We build slant-bed CNC lathes. Chips and coolant wear out the rails and ball screw of the long axis, so we need a telescopic steel way cover between the saddle and the bed end.

1. Volume: 60 a year.
2. The saddle travels 1,450 mm and must not be stopped by the cover within that. Closed, the cover may be 570 mm long at most.
3. Mass: 35 kg at most, for slinging into the machine.
4. Rapids run at 25 m/min. The saddle can spare 250 N of steady pull.
5. Hot chips and splashed coolant must stay off the rails and screw.
6. It carries a 100 N heap of wet chips. Nobody walks on it.
7. The largest section continues the saddle's guard: 65 mm upright front, 358 mm slope at 30 degrees, 71 mm upright, 116 mm level, and a 27 mm upright edge under our rear guard. The datum is the corner of front and slope.
8. Two size 30 profile rails, heads 28 mm wide, run 140 and 360 mm up the slope from the datum, their tops 110.3 mm below it, measured square. The cover may ride on them. Midway between them, leave 140 mm of width and 45 mm above the rail tops free for the screw.
9. Saddle: three M10 screws in a row along the slope, 142.5 mm apart, centred 154 mm up it and 40 mm above it. Bed end: two M10 screws, 127 mm apart, centred 155 mm up the slope and 3 mm below its line.
10. Every section behind the leading one takes an M8 guide-roller stud, 432 mm across and 261 mm above the datum, loaded with 35 N. Two M8 bolts in the bed, 23 mm apart, sit 103 mm across and 65 mm below the datum.
11. Parts that seal must be renewable on the machine, with the cover in place.
12. The maker is a sheet-metal shop. Press dies for the large sheets do not pay at this volume.

**Design reasoning**

## What the saddle asks of the cover

The smallest box is bolted to the bed, so a fully drawn-out cover would stop the saddle. The cover therefore needs more travel than 1,450 mm. The other hard cases are the blow as one box picks up the next at rapid speed, and a wiper edge lifting off its sheet. I size the stops for 30 m/min, not 25, and rate them at 1,000 N.

## How many boxes

Each box loses 80 mm of its depth to travel: 53 mm of overlap when open and 27 mm of stagger when closed. Closed length is one box depth, 27 mm for each further box, and a 4 mm flange.

| Boxes, at 1,450 mm | Depth | Closed | Result |
|---|---|---|---|
| 4 | 563 | 648 | too long |
| 5 | 443 | 555 | fits, with 15 mm to spare |
| 6 | 370 | 509 | fits |
| 7 | 322 | 488 | fits; shallowest boxes |

Six would do. I take seven because shallower boxes are lighter to pick up. The price is one more wiper line. Some of the room saved goes into depth: at 350 mm each of the six outer boxes slides 270 mm, which gives 1,620 mm in all and 170 mm in reserve.

Eight will not fold. Each apron is 8.3 mm shorter than the one outside it, and the seventh is 15.1 mm. An eighth would be 6.8 mm, and the press brake needs 5.5 thicknesses, or 8.25 mm.

## Sheet thickness

The shells and guide strip take about 4.69 m of developed width, 350 mm deep. In 1.5 mm stainless that is 19 kg, in a cover of 29.8 kg. Sheet of 2 mm adds 6 kg and breaks the 35 kg limit. With 100 N across mid-deck, and the deck spanning alone between its bends, the stress is 100 × 358 / 4 / (350 × 1.5² / 6) = 68 MPa. Annealed 304 yields at about 210 MPa.

## Moving seven boxes with one saddle

| Option | For | Against |
|---|---|---|
| Scissor linkage | shares the speed over all boxes | pivots to wear, and a link to every box |
| Boxes drag one another | no linkage | a blow at each pick-up |

A mean box weighs 29.8 / 7 = 4.3 kg. At 30 m/min it carries ½ × 4.3 × 0.5² = 0.54 J, which a buffer can take, so the boxes drag one another.

- **Opening:** two polyurethane buffers on each of the six outer boxes meet brass sliders on the next. I estimate 1.5 mm of give, so the peak is 2 × 0.54 / 0.0015 = 720 N. Drag adds up to 200 N, and the largest boxes weigh more than the mean, which leaves little of the 1,000 N. The give must be measured before release, and a softer buffer chosen if it falls short. If a buffer is lost, brass meets brass 10 mm later.
- **Closing:** two hollow bumpers, 23 mm long, meet the wall outside. With the 4 mm wall they set the 27 mm stagger. The estimated give is 2.5 mm at 1,000 N. The roller tabs stand 3 mm clear of the wiper before them.

Each front slider is held by the grip of two M4 screws at 1.6 N m. That is 1.6 / (0.2 × 0.004) = 2,000 N each, and at a friction of 0.15 the pair holds 600 N against 500 N. Oil uses up that margin: at a friction of 0.1 the pair holds only 400 N. Each front slider therefore needs a third screw, for 600 N when oiled; it isn't in the model yet, and the grip is to be tested.

## Keeping both edges down

Acetal shoes behind each rear wall straddle the rails. Their notch is 29 mm wide on a 28 mm head, and wide screw holes let them shift by 0.75 mm either way. The front of each of the six outer boxes rides on the next on four PTFE pads.

Pads alone would let a box lift. So each outer box folds under the next one: a 36 mm under-return at the near edge and a 36 mm hook at the far edge. Brass sliders run in these folds with 0.2 mm of play, set by shims at the front and by wide screw holes at the rear.

The roof of the largest box ends in an upstand that goes up, while its hook must go down. One sheet cannot do both, so a separate guide strip is spot welded behind the upstand.

## Wipers that come out to the front

| Option | Renewal |
|---|---|
| Lip bonded to the shell | the box must come out |
| Lip on a carrier held by spring clips | pulled out with the cover open |

I take the carrier. The step of 4 mm between boxes holds 1.5 mm of sheet, 0.5 mm of carrier and 2 mm of pad. The carrier's front edge runs 0.9 mm above the next box and pushes hot chips away. Behind it the lip reaches 3.3 mm down into a 2 mm gap, so it is bent by 1.3 mm.

Coolant that passes meets a rim on the rear wall, 1.5 mm proud, and runs down the slope to the apron. Three rear pads, 0.5 mm higher than the rim, keep the deck and riser outside off it.

## Materials and processes at 60 covers a year

| Pieces | Material | Process | What it asks |
|---|---|---|---|
| 7 shells | stainless 304, 1.5 mm | laser, press brake | one 1.5 mm inside radius; folded from the edges inward |
| Guide strip | stainless 304, 1.5 mm | laser, press brake | a single bend |
| Flange, end plate | S235, 4 and 5 mm | laser; blackened after welding | slots wider than the plate |
| 6 rear walls | stainless 304, 4 mm | laser, drilled, tapped | one diameter of M4 thread |
| 8 tabs | stainless 304, 3 mm | laser, press brake | holes close to a bend drilled afterwards |
| 30 carriers | stainless 304, 0.5 mm | laser, press brake | windows clear of the bend |
| 66 clips | half-hard 304, 0.5 mm | laser, multi-slide | one strip width |
| 30 lips | polyurethane | sawn from extruded profile | one section |
| 42 pads | PTFE liner | sawn strip | one size |
| 12 buffers | polyurethane | steel-rule die | flat, 4 mm webs |
| 12 bumpers | polyurethane | moulded | draft, even wall |
| 12 shoes | acetal | sawn, milled | notch open at both ends |
| 24 sliders | brass C360 | sawn bar, drilled, half of them tapped | run on drawn faces |
| 12 shims | stainless 304 | laser | one outline, several thicknesses |

Bought: 72 M4 screws and 72 washers, all stainless. The third screws in the front sliders will add 12 of each.

## Nesting the boxes

1. Weld each shell to its wall, the largest to flange and guide strip, the smallest also to the end plate. Add tabs and clips.
2. Once cold, fit rear pads, bumpers and shoes.
3. Slide each box into the one before, slightly off its place, so that the rim passes under the clips.
4. Draw it half out and push in five wipers from the front. Screw on the rear sliders.
5. On the finished stack, pick each shim and fit the front sliders with their buffers. The boxes can no longer part.

## Check against the brief

| Need | Verdict |
|---|---|
| 1, 12 Volume, shop | met: no press dies for the large sheets |
| 2 Travel, closed length | met: 1,620 mm and 516 mm |
| 3 Mass | met: 29.8 kg |
| 4 Rapids, pull | open: the front sliders still need their third screw, and the buffers' give is to be measured; pull estimated at up to 200 N, to be tested |
| 5 Sealing | open: a little coolant will pass at the bends; a splash test must show that the rims keep it off rails and screw, or the lips must be joined at the corners |
| 6 Chips | stress met at 68 MPa; sag to be tested |
| 7 Outline | met: drawn at 65, 358 at 30 degrees, 71, 116 and 27 mm |
| 8 Rails, screw space | met: 160 mm wide, 50 mm above the rail tops |
| 9 M10 screws | met: slots 11 mm wide, with 6 mm of shift either way at the saddle and 10.5 mm at the bed |
| 10 M8 points | positions met with 9 mm holes; worst upper tab 35 × 27 / 27 mm³ = 35 MPa; the thin sheet under it to be tested |
| 11 Renewal | met by layout; clip release force to be tested |

Weak spots that remain:
- The upper tabs are not handles. I estimate that the sheet under one yields from about 150 N. A label must warn of this and point to the slots of flange and end plate for slinging.
- Over the thinnest shims, slider screws at the top of their length tolerance must be filed back to clear the next box.
- The blackened plates and the sheets need regular oiling.

design.py (build123d, millimetres) builds the pieces and their assembly, and ends with product, the parts list, where each made piece names the folder of its shop programs. Its other words: bodies: what moves as one, the first standing still; joins: how the copies of a body hold; joints: a tree, each at 0 in the pose drawn; stops: copies that meet at the end of a range; order: each copy with the way it comes from, and how far; show: about six seconds of the product at work; bends: pressed aside as the other moves; part_of: the larger machine; carries: the load of its use; yearly: how many are made in a year; spec: the ratings, loads, sizes and flows of such a product.

FILE: design.py
"""Telescopic steel way cover for the long axis of a slant-bed lathe: seven boxes that drag one another.

It works behind the machine's interlocked door, and is not walked on.
It is slung by the slots of flange and end plate, and travels strapped shut through them.
"""
from math import cos, dist, floor, radians, sin, tan

from build123d import *

# Sections are drawn as installed: X along the travel, apron and riser upright, the deck sloping.
# Their origin is the corner of apron and deck on box 1, the largest.
# A size "above" is square to the deck of box 1, a size "along" runs up that deck.

# Shells
BOXES, DEPTH = 7, 350
STAGGER, STEP = 27, 4  # from box to box: along the travel when closed, and inward
SLIDE = 270  # of each box on the next
SHEET, SLOPE = 1.5, 30
APRON, DECK, RISER, ROOF, UPSTAND = 65, 358, 71, 116, 27
SLIT = 10  # the bends are slit this far from the front edge
SKIRT, HOOK_SLOPE = 66, 45  # the far skirt ends in a hook, folded in under that of the next box
RETURN = 36  # width of the under-return and of the hook
BEND_R = {0.5: 0.5, 1.5: 1.5, 3: 4}  # inside radius by thickness
EDGE_R = 2  # on corners that a hand meets
RISER_Y = DECK * cos(radians(SLOPE))
ROOF_Z = DECK * sin(radians(SLOPE)) + RISER
UPSTAND_Y = RISER_Y + ROOF

# Flange, bolted to the saddle, and end plate, bolted to the bed
SLOT_W = 11  # ISO 273 clearance for M10
BOTTOM_Z, WEB_ABOVE = -65, -45
FLANGE_T, FLANGE_Y, FLANGE_ABOVE, FLANGE_RIM, FLANGE_STEP = 4, -42, 60, 8, (253, 188)
FLANGE_SLOT, FLANGE_SLOT_PITCH, FLANGE_SLOT_AT = 23, 142.5, (154, 40)
PLATE_T, PLATE_Y, PLATE_ABOVE, PLATE_RIM, PLATE_STEP_Z = 5, -30, 12, 14, 135
PLATE_SLOT, PLATE_SLOT_PITCH, PLATE_SLOT_AT = 32, 127, (155, -3)
TOE_Y, LAND, WEB_Z, WEB_Y = 44, 4, 60, 340  # inner edge of the end plate, partly
HEEL_Y, HEEL_LOW, HEEL_HIGH = 368, 200, 212
PLATE_X = DEPTH + STAGGER * (BOXES - 1) - PLATE_T

# Wipers, on five faces of each outer box. Carrier, lip and pads are one spare part, pushed into its clips from the front.
FACES = ("Apron", "Deck", "Riser", "Roof", "Skirt")
CARRIER_T, CARRIER_REACH, CARRIER_ANGLE, CORNER_GAP = 0.5, 6, 10, 0.7
CARRIER_LAP, WINDOW = 30, (11, 2.6)  # under the shell; a window takes each clip's nose
# Body, neck and edge of the lip; the next box bends the edge by 1.3
LIP_SECTION = [(15, 0), (6, 0), (-1, -2.4), (-1.2, -3.3), (0, -2.7), (6.5, -1.1), (7.5, -1.6), (15, -1.6)]
MITRES = (0, (90 - SLOPE) / 2, (SLOPE - 90) / 2, 45, 45, 0)  # at the ends of the five lips
CLIP_W, CLIP_FOOT, CLIP_NOSE, CLIP_FLARE, CLIP_RAMP, CLIP_CATCH = 10, 10, 18, 2, 30, 0.4
CLIP_PITCH, CLIP_END = 40, 9  # within a pair, and from a carrier's end
PAD_L, PAD_W, PAD_BACK, REAR_PAD_AT = 24, 12, 23, 8
PADS_AT = {"Deck": (-DECK / 4, DECK / 4), "Riser": (0,), "Roof": (0,)}  # from the middle of a carrier
REAR_PADS_AT = {"Deck": (-DECK / 8, DECK / 8), "Riser": (0,)}
PAD_T = STEP - SHEET - CARRIER_T

# Tabs: the upper ones take the machine's guide rollers, the lower two bolt the fixed box to the bed
TAB_W, TAB_T = 18, 3
TAB_HOLE = 9  # ISO 273 clearance for M8
UPPER_Y, UPPER_TOP, UPPER_HOLE_Z, UPPER_LAP = 432, 272, 261, 16
CRANKED = (5, 6)  # these two rise in two bends
LOWER_Y, LOWER_TIP, LOWER_HOLE_Z, LOWER_PITCH = 103, -74, -65, 23
LOWER_FOOT = 25
UPPER_X = DEPTH - TAB_W / 2  # 3 clear of the carrier before it, which is more than the bumpers give
LOWER_X = UPPER_X - PLATE_T  # the last one butts on the end plate
HEIGHT = (LOWER_Y + TAB_T / 2) * sin(radians(SLOPE)) - LOWER_TIP * cos(radians(SLOPE))

# Rear walls and what they carry
WALL_T, WALL_R, RIM = 4, 3, 1.5
ARCH_ABOVE, LEG_W, LEG_END = -60, 60, 14  # the arch stands 76 over the rails' seat
RAILS_ALONG, RAIL_W, RAIL_PLAY = (140, 360), 28, 0.5  # two profile rails of size 30
SHOE_W, SHOE_H, SHOE_T, NOTCH, NOTCH_LEAD = 50, 40, 18, 6, 1.5
SHOE_PITCH, SHOE_HOLE_Y, BORE_D, BORE_DEPTH = 28, 28, 11, 7
SET_HOLE = 5.5  # on M4: shoes and rear sliders are set by 0.75 either way
BUMPERS_AT = ((69, 0), (355, 200))  # in line through the stack, near the stiff corners
BUMPER_D, BUMPER_BORE, BUMPER_FLOOR, BUMPER_DRAFT = 20, 11, 4, 0.3
STEM_D, BARB, BARB_L, BARB_TIP = 8, 0.8, 4, 6
BUMPER_L = STAGGER - WALL_T

# Brass sliders and their buffers, between under-returns and between hooks
SLIDER_AT, SLIDER_W, SLIDER_PITCH = 20, 24, 12  # across the travel
SLIDER_L, SLIDER_T, SLIDER_SCREW_X = 40, 3.5, 12  # front sliders
SHIM_T, PLAY = 0.8, 0.2  # each shim is picked from 0.3 to 1.5 to leave this play, and changed to take up wear
REAR_H, REAR_T, REAR_HOLE_AT = 20, 5, 12.5
BUFFER_T, BUFFER_L, BUFFER_WEB, BUFFER_STRETCH = 4, 10, 4, 1
SLIDER_X = STAGGER + SLIDE - WALL_T + BUFFER_L + SLIDER_L / 2
WRAP_STEP = SHEET + SHIM_T + SLIDER_T + PLAY  # the aprons shorten by 2 more from box to box, for these

# Screws, ISO 4762 and ISO 4017, on ISO 7089 washers
M4, M4_CLEARANCE = 4, 4.5
PITCH = {M4: 0.7}
SOCKET_HEAD = 7, 3  # across, key
HEX_FLATS, HEX_H = 7, 2.8
WASHER_D, WASHER_BORE, WASHER_T = 9, 4.3, 0.8

POSE = Pos(0, 0, HEIGHT) * Rot(-SLOPE, 0, 0)
ALL, OUTER, INNER = range(1, BOXES + 1), range(1, BOXES), range(2, BOXES + 1)


def sloped(along, above):
    return tuple(Vector(along, above).rotate(Axis.Z, SLOPE))[:2]


def at_y(y, above):
    return y, y * tan(radians(SLOPE)) + above / cos(radians(SLOPE))


def at_z(z, above):
    return (z - at_y(0, above)[1]) / tan(radians(SLOPE)), z


def corners(k, inset=0):
    """Section of box k, so far inside its outer face: under-return, apron, deck, riser, roof, skirt, hook."""
    near, wrap, hook = STEP * (k - 1) + inset, WRAP_STEP * (k - 1) + inset, radians(HOOK_SLOPE)
    low, far = wrap - APRON, UPSTAND_Y + 2 * SHEET - near
    knee = ROOF_Z - SKIRT + wrap / cos(hook) - near * tan(hook)
    return [(near - inset + RETURN, low), (near, low), at_y(near, -near), at_y(RISER_Y + near, -near), (RISER_Y + near, ROOF_Z - near),
            (far, ROOF_Z - near), (far, knee), (far - RETURN * cos(hook), knee - RETURN * sin(hook))]


def lower_edge(k):
    """Lower edge of a wall, far side first: an arch for the ball screw and, but on the flange, a leg over each rail"""
    (near, far), foot, half = RAILS_ALONG, LEG_END - HEIGHT, LEG_W / 2
    legs = [(far + half, foot), (far - half, foot), (far - half, ARCH_ABOVE), (near + half, ARCH_ABOVE), (near + half, foot), (near - half, foot)]
    edge = legs if k in INNER else [(far + half, ARCH_ABOVE), (near - half, ARCH_ABOVE)]
    return [*corners(k)[6:], *(sloped(*p) for p in edge), sloped(near - half, WEB_ABOVE), at_y(corners(k)[0][0], WEB_ABOVE)]


# Middle lines of the folded pieces

def shell_line(k):
    line, y = corners(k, SHEET / 2), UPSTAND_Y + SHEET / 2
    return line if k > 1 else [*line[:5], (y, line[4][1]), (y, ROOF_Z + UPSTAND)]


def guide_strip_line():
    line = corners(1, SHEET / 2)
    return [(line[6][0], ROOF_Z + UPSTAND - STEP), *line[6:]]


def upper_tab_line(k):
    y, z = corners(k)[5]
    z += TAB_T / 2
    knee = [(UPPER_Y - (ROOF_Z - z), z), (UPPER_Y, ROOF_Z)] if k in CRANKED else [(UPPER_Y, z)]
    return [(y - UPPER_LAP, z), *knee, (UPPER_Y, UPPER_TOP)]


def lower_tab_line():
    above = -STEP * (BOXES - 1) - SHEET - TAB_T / 2
    return [at_y(LOWER_Y + sloped(LOWER_FOOT, 0)[0], above), at_y(LOWER_Y, above), (LOWER_Y, LOWER_TIP)]


def clip_line():
    """Flare, nose, arm, a joggle that stops the carrier's rear edge, foot."""
    ramp, foot, arm = radians(CLIP_RAMP), -CARRIER_T / 2, -3 * CARRIER_T / 2
    nose = arm + CLIP_CATCH + (BEND_R[CARRIER_T] + CARRIER_T / 2) * (1 / cos(ramp) - 1)
    root = CARRIER_LAP + CARRIER_T / 2
    return [(CLIP_NOSE - CLIP_FLARE, nose - CLIP_FLARE * tan(ramp)), (CLIP_NOSE, nose), (CLIP_NOSE + (nose - arm) / tan(ramp), arm),
            (root, arm), (root + CARRIER_T / tan(ramp), foot), (CARRIER_LAP + CLIP_FOOT, foot)]


def carrier_line():
    z = -CARRIER_T / 2
    return [(-CARRIER_REACH, z - CARRIER_REACH * tan(radians(CARRIER_ANGLE))), (0, z), (CARRIER_LAP, z)]


def bent_section(line, thickness):
    with BuildSketch() as section:
        with BuildLine():
            FilletPolyline(*line, radius=BEND_R[thickness] + thickness / 2)
        trace(line_width=thickness)
    return section.sketch


def bend_zone(a, b, c):
    """A kite that covers the shell's bend at corner b, from tangent to tangent."""
    back, on = (Vector(a) - Vector(b)).normalized(), (Vector(c) - Vector(b)).normalized()
    half, radius = radians(back.get_angle(on) / 2), BEND_R[SHEET] + SHEET / 2
    centre = Vector(b) + (back + on).normalized() * radius / sin(half)
    rim = [Vector(b) + side * radius / tan(half) for side in (back, Vector(), on)]
    return [centre, *(2 * p - centre for p in rim)]


# Seats on box k

def face_plane(k, face, inset=SHEET):
    """At the front edge inside a face: X along the edge, Y to the rear, Z outward."""
    i = FACES.index(face) + 1
    start, end = (Vector(DEPTH, *p) for p in corners(k, inset)[i:i + 2])
    return Plane(start, x_dir=end - start, z_dir=Vector(1, 0, 0).cross(end - start))


def carrier_span(k, face):
    """Middle and length of the stretch where a face covers the same face of the next box. The skirt takes the apron's carrier."""
    i, plane = FACES.index(face) + 1, face_plane(k, face)
    (a, b), (c, d) = ([plane.to_local_coords(Vector(DEPTH, *p)).X for p in line[i:i + 2]]
                      for line in (corners(k, SHEET), corners(k + 1)))
    start, end = max(a, c), min(b, d)
    return (start + end) / 2, carrier_span(k, "Apron")[1] if face == "Skirt" else floor(2 * (end - start - 2 * CORNER_GAP)) / 2


def carrier_seat(k, face):
    return face_plane(k, face).location * Pos(carrier_span(k, face)[0], 0, 0)


def clip_places(k, face):
    """A pair astride each pad, to take its drag. A carrier without a pad has one pair, or a single clip if it is short."""
    pitch = min(CLIP_PITCH, carrier_span(k, face)[1] - 2 * CLIP_END)
    return [x + side * pitch / 2 for x in PADS_AT.get(face, (0,)) for side in (-1, 1)] if pitch > 2 * CLIP_W else [0]


def clip_seats(k):
    return [carrier_seat(k, face) * Pos(x, 0, 0) for face in FACES for x in clip_places(k, face)]


def pad_seats(k):
    """The front of a box rides on the next on these four, which press the carriers flat against the shell."""
    return [carrier_seat(k, face) * Pos(x, PAD_BACK, -CARRIER_T) for face, places in PADS_AT.items() for x in places]


def rear_pad_seats(k):
    """On box k, just ahead of its rim and higher than that: they keep the box outside off the rim."""
    return [carrier_seat(k - 1, face) * Pos(x, DEPTH - REAR_PAD_AT, -CARRIER_T) for face, places in REAR_PADS_AT.items() for x in places]


def lip_ends(k, face):
    """Place and mitre of both ends. The lips butt at the bends, under the slits; the outer two end with the next box."""
    i, short = FACES.index(face), WRAP_STEP - SHEET - CARRIER_T
    a, b = corners(k, SHEET + CARRIER_T)[i + 1:i + 3]
    return (0 if MITRES[i] else short, MITRES[i]), (dist(a, b) - (0 if MITRES[i + 1] else short), MITRES[i + 1])


def slider_seats(k):
    """At the front, on the under-return and on the hook: they hold both edges down, and the far one holds the box up the slope."""
    line = corners(k, SHEET)
    return [Pos(SLIDER_X, *line[1]) * Pos(0, SLIDER_AT - SHEET, 0),
            Pos(SLIDER_X, *line[6]) * Rot(HOOK_SLOPE, 0, 0) * Pos(0, SHEET - SLIDER_AT, 0)]


def wall_seats(k):
    """Two sliders behind the rear wall. Their edges run in the box outside, in line with its buffers."""
    return [seat * Pos(-SLIDER_X - WALL_T, 0, PLAY) * Rot(0, -90, 0) for seat in slider_seats(k - 1)]


def screw_seats(seats, grip=0):
    """Outside the sheet, under front sliders."""
    return [seat * Pos(SLIDER_SCREW_X, y, -grip) * Rot(180, 0, 0) for seat in seats for y in (-SLIDER_PITCH / 2, SLIDER_PITCH / 2)]


def wall_screw_seats(k, grip=0):
    return [seat * Pos(REAR_HOLE_AT, y, grip) for seat in wall_seats(k) for y in (-SLIDER_PITCH / 2, SLIDER_PITCH / 2)]


def shoe_seats():
    """Behind the rear wall: X across the rail, Y up from the shoe's sole, Z to the rear."""
    return [Plane((-WALL_T, *sloped(along, -HEIGHT)), x_dir=(0, *sloped(-1, 0)), z_dir=(-1, 0, 0)).location for along in RAILS_ALONG]


def shoe_screw_seats(grip=0):
    return [seat * Pos(x, SHOE_HOLE_Y, grip) for seat in shoe_seats() for x in (-SHOE_PITCH / 2, SHOE_PITCH / 2)]


def bumper_seats():
    return [Pos(-WALL_T, *at) * Rot(0, -90, 0) for at in BUMPERS_AT]


# Pieces

def make_shell(k):
    line, depth = shell_line(k), DEPTH if k in OUTER else DEPTH - PLATE_T
    with BuildPart() as shell:
        with BuildSketch(Plane.YZ):
            add(bent_section(line, SHEET))
        extrude(amount=depth)
        if k in OUTER:
            with BuildSketch(Plane.YZ.offset(DEPTH)):
                for i in range(2, 6):
                    Polygon(*bend_zone(*line[i - 1:i + 2]), align=None)
            extrude(amount=SLIT, dir=(-1, 0, 0), mode=Mode.SUBTRACT)
            with Locations(*screw_seats(slider_seats(k) if k in INNER else slider_seats(k)[:1])):
                Hole(M4_CLEARANCE / 2, 2 * SHEET)
        if k == 1:  # the upstand ends short of the front edge
            with Locations((DEPTH, UPSTAND_Y, ROOF_Z)):
                Box(2 * SLIT, 2 * SHEET, 2 * UPSTAND, mode=Mode.SUBTRACT)
        if k == BOXES:  # the hook ends with that of the box outside
            with Locations((DEPTH, line[6][0], line[6][1] + BEND_R[SHEET])):
                Box(2 * STAGGER, 2 * RETURN, RETURN, align=(Align.CENTER, Align.CENTER, Align.MAX), mode=Mode.SUBTRACT)
        fillet([shell.edges().sort_by_distance((depth, *end))[0] for end in (line[0], line[-1])], EDGE_R)
    return shell.part


def make_guide_strip():
    """Skirt and hook of box 1, spot welded behind its upstand"""
    line = guide_strip_line()
    with BuildPart() as strip:
        with BuildSketch(Plane.YZ):
            add(bent_section(line, SHEET))
        extrude(amount=DEPTH)
        with Locations((DEPTH, *line[0])):
            Box(2 * SLIT, 2 * SHEET, 2 * UPSTAND, mode=Mode.SUBTRACT)
        fillet([strip.edges().sort_by_distance((DEPTH, *end))[0] for end in (line[0], line[-1])], EDGE_R)
        with Locations(*screw_seats(slider_seats(1)[1:])):
            Hole(M4_CLEARANCE / 2, 2 * SHEET)
    return strip.part


def make_rear_wall(k):
    """Its rim stands proud of apron, deck, riser and roof, as a coolant dam"""
    flush, proud = corners(k), corners(k, -RIM)
    outline = [flush[0], (proud[1][0], flush[1][1]), *proud[2:5], (flush[5][0], proud[5][1]), *lower_edge(k)]
    with BuildPart() as wall:
        with BuildSketch(Plane.YZ) as plate:
            Polygon(*outline[::-1], align=None)
            fillet(plate.vertices(), WALL_R)
        extrude(amount=-WALL_T)
        with Locations(*bumper_seats()):
            Hole(STEM_D / 2)
        with Locations(*wall_screw_seats(k), *shoe_screw_seats()):
            Hole(M4 / 2)
    return wall.part


def make_flange():
    (step_y, step_z), rim = FLANGE_STEP, RISER_Y - FLANGE_RIM
    outline = [(RETURN, BOTTOM_Z), (FLANGE_Y, BOTTOM_Z), at_y(FLANGE_Y, FLANGE_ABOVE), at_y(step_y, FLANGE_ABOVE),
               FLANGE_STEP, (rim, step_z), (rim, ROOF_Z), corners(1)[5], *lower_edge(1)]
    with BuildPart() as flange:
        with BuildSketch(Plane.YZ) as blank:
            Polygon(*outline[::-1], align=None)
            fillet(blank.vertices(), EDGE_R)
            with Locations(Pos(*sloped(*FLANGE_SLOT_AT)) * Rot(0, 0, SLOPE)), GridLocations(FLANGE_SLOT_PITCH, 0, 3, 1):
                SlotOverall(FLANGE_SLOT, SLOT_W, mode=Mode.SUBTRACT)
        extrude(amount=-FLANGE_T)
    return flange.part


def make_end_plate():
    _, (near, low), _, _, (riser, top), (far, _), *_ = corners(BOXES)
    outside = [(TOE_Y, BOTTOM_Z), (PLATE_Y, BOTTOM_Z), at_y(PLATE_Y, PLATE_ABOVE), at_z(PLATE_STEP_Z, PLATE_ABOVE),
               at_z(PLATE_STEP_Z, -near), at_y(riser - PLATE_RIM, -near), (riser - PLATE_RIM, top), (far, top)]
    inside = [(far, HEEL_HIGH), (HEEL_Y, HEEL_HIGH), (HEEL_Y, HEEL_LOW), (WEB_Y, HEEL_LOW), at_y(WEB_Y, WEB_ABOVE),
              at_z(WEB_Z, WEB_ABOVE), at_z(WEB_Z, -near - LAND), at_y(near + SHEET, -near - LAND), (near + SHEET, low), (TOE_Y, low)]
    with BuildPart() as plate:
        with BuildSketch(Plane.YZ) as blank:
            Polygon(*(outside + inside)[::-1], align=None)
            fillet(blank.vertices(), EDGE_R)
            with Locations(Pos(*sloped(*PLATE_SLOT_AT)) * Rot(0, 0, SLOPE)), GridLocations(PLATE_SLOT_PITCH, 0, 2, 1):
                SlotOverall(PLATE_SLOT, SLOT_W, mode=Mode.SUBTRACT)
        extrude(amount=PLATE_T)
    return plate.part


def make_upper_tab(k):
    """Each is a step taller than the one before, so that the six holes lie on one line."""
    with BuildPart() as tab:
        with BuildSketch(Plane.YZ):
            add(bent_section(upper_tab_line(k), TAB_T))
        extrude(amount=TAB_W / 2, both=True)
        fillet(tab.edges().filter_by(Axis.Y).group_by(Axis.Z)[-1], EDGE_R)
        with Locations(Pos(0, UPPER_Y, UPPER_HOLE_Z) * Rot(90, 0, 0)):
            Hole(TAB_HOLE / 2, TAB_T)
    return tab.part


def make_lower_tab():
    """Its foot is welded under the deck of the fixed box"""
    with BuildPart() as tab:
        with BuildSketch(Plane.YZ):
            add(bent_section(lower_tab_line(), TAB_T))
        extrude(amount=TAB_W / 2, both=True)
        fillet(tab.edges().filter_by(Axis.Y).group_by(Axis.Z)[0], EDGE_R)
        with Locations(Pos(0, LOWER_Y, LOWER_HOLE_Z) * Rot(90, 0, 0)):
            Hole(TAB_HOLE / 2, TAB_T)
    return tab.part


def make_carrier(k, face):
    """It stands 0.9 clear of the next box, pushes the chips off it and shields the lip."""
    with BuildPart() as strip:
        with BuildSketch(Plane.YZ):
            add(bent_section(carrier_line(), CARRIER_T))
        extrude(amount=carrier_span(k, face)[1] / 2, both=True)
        with BuildSketch(), Locations(*((x, CLIP_NOSE) for x in clip_places(k, face))):
            Rectangle(*WINDOW)
        extrude(amount=-CARRIER_T, mode=Mode.SUBTRACT)
    return strip.part


def make_clip():
    """Spot welded inside the shell. Its nose snaps into a carrier's window, and lets go at a pull of 25 N"""
    with BuildPart() as clip:
        with BuildSketch(Plane.YZ):
            add(bent_section(clip_line(), CARRIER_T))
        extrude(amount=CLIP_W / 2, both=True)
    return clip.part


def make_lip(k, face):
    """Polyurethane profile, hot bonded under the carrier; its heel meets the next box before any steel can"""
    (start, start_mitre), (end, end_mitre) = lip_ends(k, face)
    with BuildPart() as profile:
        with BuildSketch(Plane.YZ):
            Polygon(*LIP_SECTION, align=None)
        extrude(amount=end + STEP, both=True)
        split(bisect_by=Plane((start, 0, 0), z_dir=(1, 0, tan(radians(start_mitre)))))
        split(bisect_by=Plane((end, 0, 0), z_dir=(-1, 0, tan(radians(end_mitre)))))
    return profile.part


def make_pad():
    with BuildPart() as pad:
        Box(PAD_L, PAD_W, PAD_T, align=(Align.CENTER, Align.CENTER, Align.MAX))
    return pad.part


def make_buffer():
    """Opening stop: a short block behind a front slider, held by a loop round it; the next box's rear slider meets it"""
    window = SLIDER_L - BUFFER_STRETCH, SLIDER_W - BUFFER_STRETCH
    with BuildPart() as buffer:
        with BuildSketch():
            with Locations((-SLIDER_L / 2 - BUFFER_L, 0)):
                RectangleRounded(BUFFER_L + SLIDER_L / 2 + window[0] / 2 + BUFFER_WEB, window[1] + 2 * BUFFER_WEB, EDGE_R,
                                 align=(Align.MIN, Align.CENTER))
            Rectangle(*window, mode=Mode.SUBTRACT)
        extrude(amount=BUFFER_T)
    return buffer.part


def make_bumper():
    """Closing stop: snapped into the rear wall; its hollow takes the barb of the bumper before"""
    stem, outer, bore = STEM_D / 2, BUMPER_D / 2, BUMPER_BORE / 2
    with BuildPart() as bumper:
        with BuildSketch(Plane.XZ):
            Polygon((0, -WALL_T - BARB_L), (BARB_TIP / 2, -WALL_T - BARB_L), (stem + BARB, -WALL_T), (stem, -WALL_T), (stem, 0),
                    (outer - BUMPER_DRAFT, 0), (outer, BUMPER_L), (bore, BUMPER_L), (bore - BUMPER_DRAFT, BUMPER_FLOOR), (0, BUMPER_FLOOR), align=None)
        revolve(axis=Axis.Z)
    return bumper.part


def make_shoe():
    """Its notch takes the head of a size 30 profile rail"""
    with BuildPart() as shoe:
        with BuildSketch() as outline:
            Rectangle(SHOE_W, SHOE_H, align=(Align.CENTER, Align.MIN))
            Rectangle(RAIL_W + 2 * RAIL_PLAY, NOTCH, align=(Align.CENTER, Align.MIN), mode=Mode.SUBTRACT)
            chamfer(outline.vertices().group_by(Axis.Y)[0].sort_by(Axis.X)[1:3], NOTCH_LEAD)
        extrude(amount=SHOE_T)
        with Locations((0, SHOE_HOLE_Y, SHOE_T)), GridLocations(SHOE_PITCH, 0, 2, 1):
            CounterBoreHole(SET_HOLE / 2, BORE_D / 2, BORE_DEPTH)
    return shoe.part


def make_slider():
    with BuildPart() as slider:
        Box(SLIDER_L, SLIDER_W, SLIDER_T, align=(Align.CENTER, Align.CENTER, Align.MIN))
        with Locations((SLIDER_SCREW_X, 0, 0)), GridLocations(0, SLIDER_PITCH, 1, 2):
            Hole(M4 / 2)
    return slider.part


def make_shim():
    with BuildPart() as shim:
        Box(SLIDER_L, SLIDER_W, SHIM_T, align=(Align.CENTER, Align.CENTER, Align.MIN))
        with Locations((SLIDER_SCREW_X, 0, 0)), GridLocations(0, SLIDER_PITCH, 1, 2):
            Hole(M4_CLEARANCE / 2)
    return shim.part


def make_rear_slider():
    with BuildPart() as slider:
        Box(REAR_H, SLIDER_W, REAR_T, align=(Align.MIN, Align.CENTER, Align.MIN))
        with Locations((REAR_HOLE_AT, 0, 0)), GridLocations(0, SLIDER_PITCH, 1, 2):
            Hole(SET_HOLE / 2)
    return slider.part


def make_screw(length):
    head, key = SOCKET_HEAD
    with BuildPart() as screw:
        Cylinder(head / 2, M4, align=(Align.CENTER, Align.CENTER, Align.MIN))
        Cylinder(M4 / 2, length, align=(Align.CENTER, Align.CENTER, Align.MAX))
        with BuildSketch(Plane.XY.offset(M4)):
            RegularPolygon(key / 2, 6, major_radius=False)
        extrude(amount=-M4 / 2, mode=Mode.SUBTRACT)
    return screw.part


def make_wall_screw(length):
    """A hexagon head, for a spanner from below."""
    with BuildPart() as screw:
        with BuildSketch():
            RegularPolygon(HEX_FLATS / 2, 6, major_radius=False)
        extrude(amount=HEX_H)
        Cylinder(M4 / 2, length, align=(Align.CENTER, Align.CENTER, Align.MAX))
    return screw.part


def make_washer():
    with BuildPart() as washer:
        with BuildSketch():
            Circle(WASHER_D / 2)
            Circle(WASHER_BORE / 2, mode=Mode.SUBTRACT)
        extrude(amount=WASHER_T)
    return washer.part


def box(k):
    return POSE * Pos(STAGGER * (k - 1), 0, 0)


def carrier(k, face):
    return box(k) * carrier_seat(k, face) * make_carrier(k, face)


def lip(k, face):
    return box(k) * face_plane(k, face, SHEET + CARRIER_T).location * make_lip(k, face)


if __name__ == "__main__":
    pad, clip, buffer, bumper, shoe = make_pad(), make_clip(), make_buffer(), make_bumper(), make_shoe()
    shim, slider, rear_slider = make_shim(), Pos(0, 0, SHIM_T) * make_slider(), make_rear_slider()
    washer, lower_tab = make_washer(), make_lower_tab()
    shoe_screw, wall_screw, slider_screw = (Pos(0, 0, WASHER_T) * screw for screw in (make_screw(16), make_wall_screw(10), make_screw(6)))
    on_shoes = [box(k) * seat for k in INNER for seat in shoe_screw_seats(SHOE_T - BORE_DEPTH)]
    on_walls = [box(k) * seat for k in INNER for seat in wall_screw_seats(k, REAR_T)]
    at_fronts = [box(k) * seat for k in OUTER for seat in slider_seats(k)]
    assembly = Compound(children=[
        box(1) * make_flange(),  # Flange-1
        box(1) * make_guide_strip(),  # Guide strip-1
        POSE * Pos(PLATE_X, 0, 0) * make_end_plate(),  # End plate-1
        box(1) * make_shell(1),  # Shell 1-1
        box(2) * make_shell(2),  # Shell 2-1
        box(3) * make_shell(3),  # Shell 3-1
        box(4) * make_shell(4),  # Shell 4-1
        box(5) * make_shell(5),  # Shell 5-1
        box(6) * make_shell(6),  # Shell 6-1
        box(7) * make_shell(7),  # Shell 7-1
        box(2) * make_rear_wall(2),  # Rear wall 2-1
        box(3) * make_rear_wall(3),  # Rear wall 3-1
        box(4) * make_rear_wall(4),  # Rear wall 4-1
        box(5) * make_rear_wall(5),  # Rear wall 5-1
        box(6) * make_rear_wall(6),  # Rear wall 6-1
        box(7) * make_rear_wall(7),  # Rear wall 7-1
        box(2) * Pos(UPPER_X, 0, 0) * make_upper_tab(2),  # Upper tab 2-1
        box(3) * Pos(UPPER_X, 0, 0) * make_upper_tab(3),  # Upper tab 3-1
        box(4) * Pos(UPPER_X, 0, 0) * make_upper_tab(4),  # Upper tab 4-1
        box(5) * Pos(UPPER_X, 0, 0) * make_upper_tab(5),  # Upper tab 5-1
        box(6) * Pos(UPPER_X, 0, 0) * make_upper_tab(6),  # Upper tab 6-1
        box(7) * Pos(UPPER_X, 0, 0) * make_upper_tab(7),  # Upper tab 7-1
        *[box(BOXES) * Pos(x, 0, 0) * lower_tab for x in (LOWER_X, LOWER_X - LOWER_PITCH)],  # Lower tab 7
        carrier(1, "Apron"),  # Apron carrier 1-1
        carrier(2, "Apron"),  # Apron carrier 2-1
        carrier(3, "Apron"),  # Apron carrier 3-1
        carrier(4, "Apron"),  # Apron carrier 4-1
        carrier(5, "Apron"),  # Apron carrier 5-1
        carrier(6, "Apron"),  # Apron carrier 6-1
        carrier(1, "Riser"),  # Riser carrier 1-1
        carrier(2, "Riser"),  # Riser carrier 2-1
        carrier(3, "Riser"),  # Riser carrier 3-1
        carrier(4, "Riser"),  # Riser carrier 4-1
        carrier(5, "Riser"),  # Riser carrier 5-1
        carrier(6, "Riser"),  # Riser carrier 6-1
        carrier(1, "Roof"),  # Roof carrier 1-1
        carrier(2, "Roof"),  # Roof carrier 2-1
        carrier(3, "Roof"),  # Roof carrier 3-1
        carrier(4, "Roof"),  # Roof carrier 4-1
        carrier(5, "Roof"),  # Roof carrier 5-1
        carrier(6, "Roof"),  # Roof carrier 6-1
        carrier(1, "Skirt"),  # Skirt carrier 1-1
        carrier(2, "Skirt"),  # Skirt carrier 2-1
        carrier(3, "Skirt"),  # Skirt carrier 3-1
        carrier(4, "Skirt"),  # Skirt carrier 4-1
        carrier(5, "Skirt"),  # Skirt carrier 5-1
        carrier(6, "Skirt"),  # Skirt carrier 6-1
        lip(1, "Apron"),  # Apron lip 1-1
        lip(2, "Apron"),  # Apron lip 2-1
        lip(3, "Apron"),  # Apron lip 3-1
        lip(4, "Apron"),  # Apron lip 4-1
        lip(5, "Apron"),  # Apron lip 5-1
        lip(6, "Apron"),  # Apron lip 6-1
        lip(1, "Riser"),  # Riser lip 1-1
        lip(2, "Riser"),  # Riser lip 2-1
        lip(3, "Riser"),  # Riser lip 3-1
        lip(4, "Riser"),  # Riser lip 4-1
        lip(5, "Riser"),  # Riser lip 5-1
        lip(6, "Riser"),  # Riser lip 6-1
        lip(1, "Roof"),  # Roof lip 1-1
        lip(2, "Roof"),  # Roof lip 2-1
        lip(3, "Roof"),  # Roof lip 3-1
        lip(4, "Roof"),  # Roof lip 4-1
        lip(5, "Roof"),  # Roof lip 5-1
        lip(6, "Roof"),  # Roof lip 6-1
        lip(1, "Skirt"),  # Skirt lip 1-1
        lip(2, "Skirt"),  # Skirt lip 2-1
        lip(3, "Skirt"),  # Skirt lip 3-1
        lip(4, "Skirt"),  # Skirt lip 4-1
        lip(5, "Skirt"),  # Skirt lip 5-1
        lip(6, "Skirt"),  # Skirt lip 6-1
        *[carrier(k, "Deck") for k in OUTER],  # Deck carrier
        *[lip(k, "Deck") for k in OUTER],  # Deck lip
        *[box(k) * seat * clip for k in OUTER for seat in clip_seats(k)],  # Wiper clip
        *[box(k) * seat * pad for k in OUTER for seat in pad_seats(k)],  # Slide pad
        *[box(k) * seat * pad for k in INNER for seat in rear_pad_seats(k)],  # Rear pad
        *[seat * slider for seat in at_fronts[::2]],  # Near slider
        *[seat * slider for seat in at_fronts[1::2]],  # Far slider
        *[seat * shim for seat in at_fronts],  # Shim
        *[seat * buffer for seat in at_fronts],  # Buffer
        *[box(k) * seat * rear_slider for k in INNER for seat in wall_seats(k)],  # Rear slider
        *[box(k) * seat * bumper for k in INNER for seat in bumper_seats()],  # Bumper
        *[box(k) * seat * shoe for k in INNER for seat in shoe_seats()],  # Shoe
        *[seat * washer for seat in on_shoes],  # Shoe washer
        *[seat * shoe_screw for seat in on_shoes],  # Shoe screw
        *[seat * washer for seat in on_walls],  # Wall washer
        *[seat * wall_screw for seat in on_walls],  # Wall screw
        *[seat * washer for seat in screw_seats(at_fronts, SHEET)],  # Slider washer
        *[seat * slider_screw for seat in screw_seats(at_fronts, SHEET)],  # Slider screw
    ])

STAINLESS = {"material": "stainless steel 304", "finish": "stainless steel"}
DARK_STEEL = {"material": "mild steel S235", "finish": "blackened steel"}
RUBBER = {"material": "rubber PU", "finish": "black rubber"}  # 90 Shore A
ACETAL = {"material": "acetal (POM)", "finish": "white plastic"}
PTFE = {"material": "PTFE slideway liner", "finish": "dark grey plastic"}  # sold etched, for bonding
BRASS = {"material": "brass C360", "finish": "brass"}
DRAG, PICK_UP = 200, 1000  # newtons from the saddle: steady, and with the jerk as a box is picked up at 30 m/min
CHIPS, ROLLER = 100, 35  # newtons: a heap of wet chips, and a tab's quarter of that and of its box


def wiper_name(k, face, kind):
    return f"Deck {kind}" if face == "Deck" else f"{face} {kind} {k}"


def wiper_copy(k, face, kind):
    return f"{wiper_name(k, face, kind)}-{k if face == 'Deck' else 1}"


def bonded(k, face):
    """What is bonded under a carrier."""
    pads = copies("Slide pad", 4, k)
    return [wiper_copy(k, face, "lip"), *{"Deck": pads[:2], "Riser": pads[2:3], "Roof": pads[3:]}.get(face, [])]


CLIPS = {f"Wiper clip-{n}": at for n, at in enumerate(((k, face) for k in OUTER for face in FACES for _ in clip_places(k, face)), 1)}


def copies(name, each, nth):
    """The nth set of so many copies."""
    return [f"{name}-{each * (nth - 1) + i + 1}" for i in range(each)]


def way(x, y, z):
    return [round(v, 4) for v in Vector(x, y, z).rotate(Axis.X, -SLOPE)]


def put(names, direction, travel=40):
    return {"put": names, "from": way(*direction), "travel": travel}


def wall_copy(k):
    return f"Rear wall {k}-1" if k in INNER else "Flange-1"


def fastening(kind, each, nth, path):
    return [{"put": copies(f"{kind} {name}", each, nth), "path": path} for name in ("washer", "screw")]


def welding(k):
    """TIG stitches from outside on wall, flange and end plate (309L filler on these two), TIG beads on the tabs, spot welds on guide strip and clips."""
    steps = [put([wall_copy(k)], (-1, 0, 0)), put([f"Upper tab {k}-1"], (0, 0, 1)) if k in INNER else put(["Guide strip-1"], (0, 1, 0))]
    if k in OUTER:
        return steps + [put([name for name, (n, _) in CLIPS.items() if n == k], (1, 0, 0), 50)]
    return steps + [put(copies("Lower tab 7", 2, 1), (0, 0, -1)), put(["End plate-1"], (1, 0, 0))]


def trimming(k):
    """Pads, bumpers and shoes go on once the steel is cold."""
    steps = [put(copies("Rear pad", 3, k - 1), (0, -1, 1)), *(put(copies(name, 2, k - 1), (-1, 0, 0)) for name in ("Bumper", "Shoe"))]
    return steps + fastening("Shoe", 4, k - 1, [way(-40, 0, 0)]) if k in INNER else []


def rear_locking(k):
    """The rear sliders go in from below once the box is nested, and are set to their play with a feeler."""
    steps = []
    for n, path in zip((2 * k - 3, 2 * k - 2), SIDEWAYS):
        steps += [{"put": [f"Rear slider-{n}"], "path": path}, *fastening("Wall", 2, n, [way(-10.5, 0, 0), *path])]
    return steps if k in INNER else []


def wiping(k):
    """With the next box drawn out, each wiper is pushed in from the front; it is renewed the same way, on the machine."""
    steps = []
    for face in FACES if k in OUTER else ():
        name, drawn_out = f"{face} wiper {k}", {copy: [SLIDE / 2, 0, 0] for copy in named(building(k + 1))}
        steps += [{"group": name, "steps": [{"put": [wiper_copy(k, face, "carrier")]}, *(put([copy], (-1, 0, 0)) for copy in bonded(k, face))]},
                  {**put([f"@{name}"], (1, 0, 0)), "aside": drawn_out}]
    return steps


def front_locking(k):
    """Each front slider, with its shim in its buffer, slips in from the free edge of the fold when the stack is complete."""
    steps = []
    for n, side, path, out in zip((2 * k - 1, 2 * k), ("Near", "Far"), SIDEWAYS, ((0, 0, -1), (0, 1, -1))):
        steps += [{"group": f"stop {n}", "steps": [{"put": [f"{side} slider-{k}"]}, put([f"Shim-{n}"], out), put([f"Buffer-{n}"], out)]},
                  {"put": [f"@stop {n}"], "path": path[:1]}, *fastening("Slider", 2, n, [[20 * v for v in way(*out)]])]
    return steps if k in OUTER else []


def building(k):
    return [{"put": [f"Shell {k}-1"]}, *welding(k), *trimming(k)]


def named(steps):
    return [name for step in steps for name in step.get("put") or named(step["steps"]) if name[0] != "@"]


# Each box slides into the one before a little off its place, so that its rim passes under the clips.
# Wipers and sliders then fill that room, and the boxes can no longer part.
NESTING = {"path": [way(0, 0.8, -2), way(DEPTH + STAGGER, 0, 0)]}
SIDEWAYS = [way(0, 40, 0), [0, 0, -120]], [way(0, -25, -25), way(0, 80, -80)]
order = [step for k in ALL for step in (
    {"group": f"box {k}", "steps": building(k)}, {"put": [f"@box {k}"], **(NESTING if k in INNER else {})}, *wiping(k - 1), *rear_locking(k))]
order += [step for k in OUTER for step in front_locking(k)]

made = {
    "Flange": DARK_STEEL, "End plate": DARK_STEEL, "Guide strip": STAINLESS, "Lower tab 7": STAINLESS, "Shim": STAINLESS,
    "Wiper clip": {**STAINLESS, "flexible": True},  # half-hard strip
    **{f"Shell {k}": STAINLESS for k in ALL},
    **{f"{name} {k}": STAINLESS for name in ("Rear wall", "Upper tab") for k in INNER},
    **{wiper_name(k, face, "carrier"): STAINLESS for face in FACES[:-1] for k in OUTER},
    **{f"Skirt carrier {k}": {**STAINLESS, "folder": f"apron_carrier_{k}"} for k in OUTER},
    **{wiper_name(k, face, "lip"): RUBBER for face in FACES for k in OUTER},
    "Slide pad": PTFE, "Rear pad": {**PTFE, "folder": "slide_pad"}, "Buffer": RUBBER, "Bumper": RUBBER, "Shoe": ACETAL, "Rear slider": BRASS,
    **{f"{side} slider": {**BRASS, "folder": "slider"} for side in ("Near", "Far")},
}
bought = {  # every screw is also set with thread locker, the shoes' at 0.6 N m only, the front sliders' at 1.6
    "Shoe screw": "ISO4762 M4x16", "Shoe washer": "ISO7089 M4", "Wall screw": "ISO4017 M4x10", "Wall washer": "ISO7089 M4",
    "Slider screw": "ISO4762 M4x6", "Slider washer": "ISO7089 M4",  # over a thin shim the tip is filed back, clear of the next box
}

product = {
    "name": "Telescopic steel way cover",
    "yearly": 60,
    "part_of": "slant-bed CNC lathe",
    "pieces": {
        **{name: {"folder": name.lower().replace(" ", "_"), **piece} for name, piece in made.items()},
        **{name: {"bought": size, **STAINLESS} for name, size in bought.items()},
    },
    "bodies": {f"box {k}": named(building(k) + rear_locking(k) + wiping(k) + front_locking(k)) for k in reversed(ALL)},
    "joins": [
        *([name, "Guide strip-1" if CLIPS.get(name) == (1, "Skirt") else f"Shell {k}-1", "weld"] for k in ALL for name in named(welding(k))),
        ["Lower tab 7-1", "End plate-1", "weld"], ["Guide strip-1", "Flange-1", "weld"],
        *([name, wiper_copy(k, face, "carrier"), "glue"] for k in OUTER for face in FACES for name in bonded(k, face)),
        *([wiper_copy(*at, "carrier"), name, "snap"] for name, at in CLIPS.items()),
        *([name, f"Shell {k}-1", "glue"] for k in INNER for name in copies("Rear pad", 3, k - 1)),
        *([name, f"{side} slider-{k}", "press"] for k in OUTER for name, side in zip(copies("Buffer", 2, k), ("Near", "Far"))),
        *([name, wall_copy(k), "snap"] for k in INNER for name in copies("Bumper", 2, k - 1)),
    ],
    "joints": [{"name": f"slide {k}", "type": "slide", "on": f"box {k + 1}", "moves": f"box {k}",
                "at": [DEPTH + STAGGER * (k - 1), sum(RAILS_ALONG) / 2, HEIGHT], "axis": [-1, 0, 0], "range": [0, SLIDE]} for k in reversed(OUTER)],
    "stops": [
        *({"joint": f"slide {k}", "at": 0, "between": [f"Bumper-{2 * k}", wall_copy(k)]} for k in OUTER),
        *({"joint": f"slide {k}", "at": SLIDE, "between": [f"Buffer-{2 * k}", f"Rear slider-{2 * k}"]} for k in OUTER),
    ],
    "bends": [[wiper_copy(k, face, "lip"), f"Shell {k + 1}-1"] for k in OUTER for face in FACES],
    "order": order,
    "show": [{"move": {f"slide {k}": to}, "seconds": 0.5, "steady": True} for to in (SLIDE, 0) for k in OUTER],
    "carries": [{"on": ["Shell 1-1"], "newtons": CHIPS}],
    "spec": {
        "size": [516, 580, 182], "grams": 29800,
        "mates": [["Flange-1", f"holes {FLANGE_SLOT_PITCH}"], ["End plate-1", f"holes {PLATE_SLOT_PITCH}"],
                  ["Shoe-1", "rail 30", [STAGGER - WALL_T - SHOE_T / 2, RAILS_ALONG[0], NOTCH], [0, 0, -1]],  # its notch rides on that rail
                  ["Upper tab 2-1", "roller stud hole 9"], ["Lower tab 7-1", "bolt hole 9"]],
        # The saddle drives box 1 alone, and each box drags the next; the jerk acts only at the stops
        "work": [{"drive": f"slide {k}", "by": "motor", "out": f"slide {k}", "travel": SLIDE, "newtons": DRAG} for k in OUTER],
        "loads": [*({"on": tab, "newtons": ROLLER, "way": way(0, 0, 1)} for tab in ("Lower tab 7-2", "Upper tab 6-1", "Upper tab 7-1")),
                  *({"joint": f"slide {k}", "newtons": PICK_UP} for k in OUTER)],
    },
}
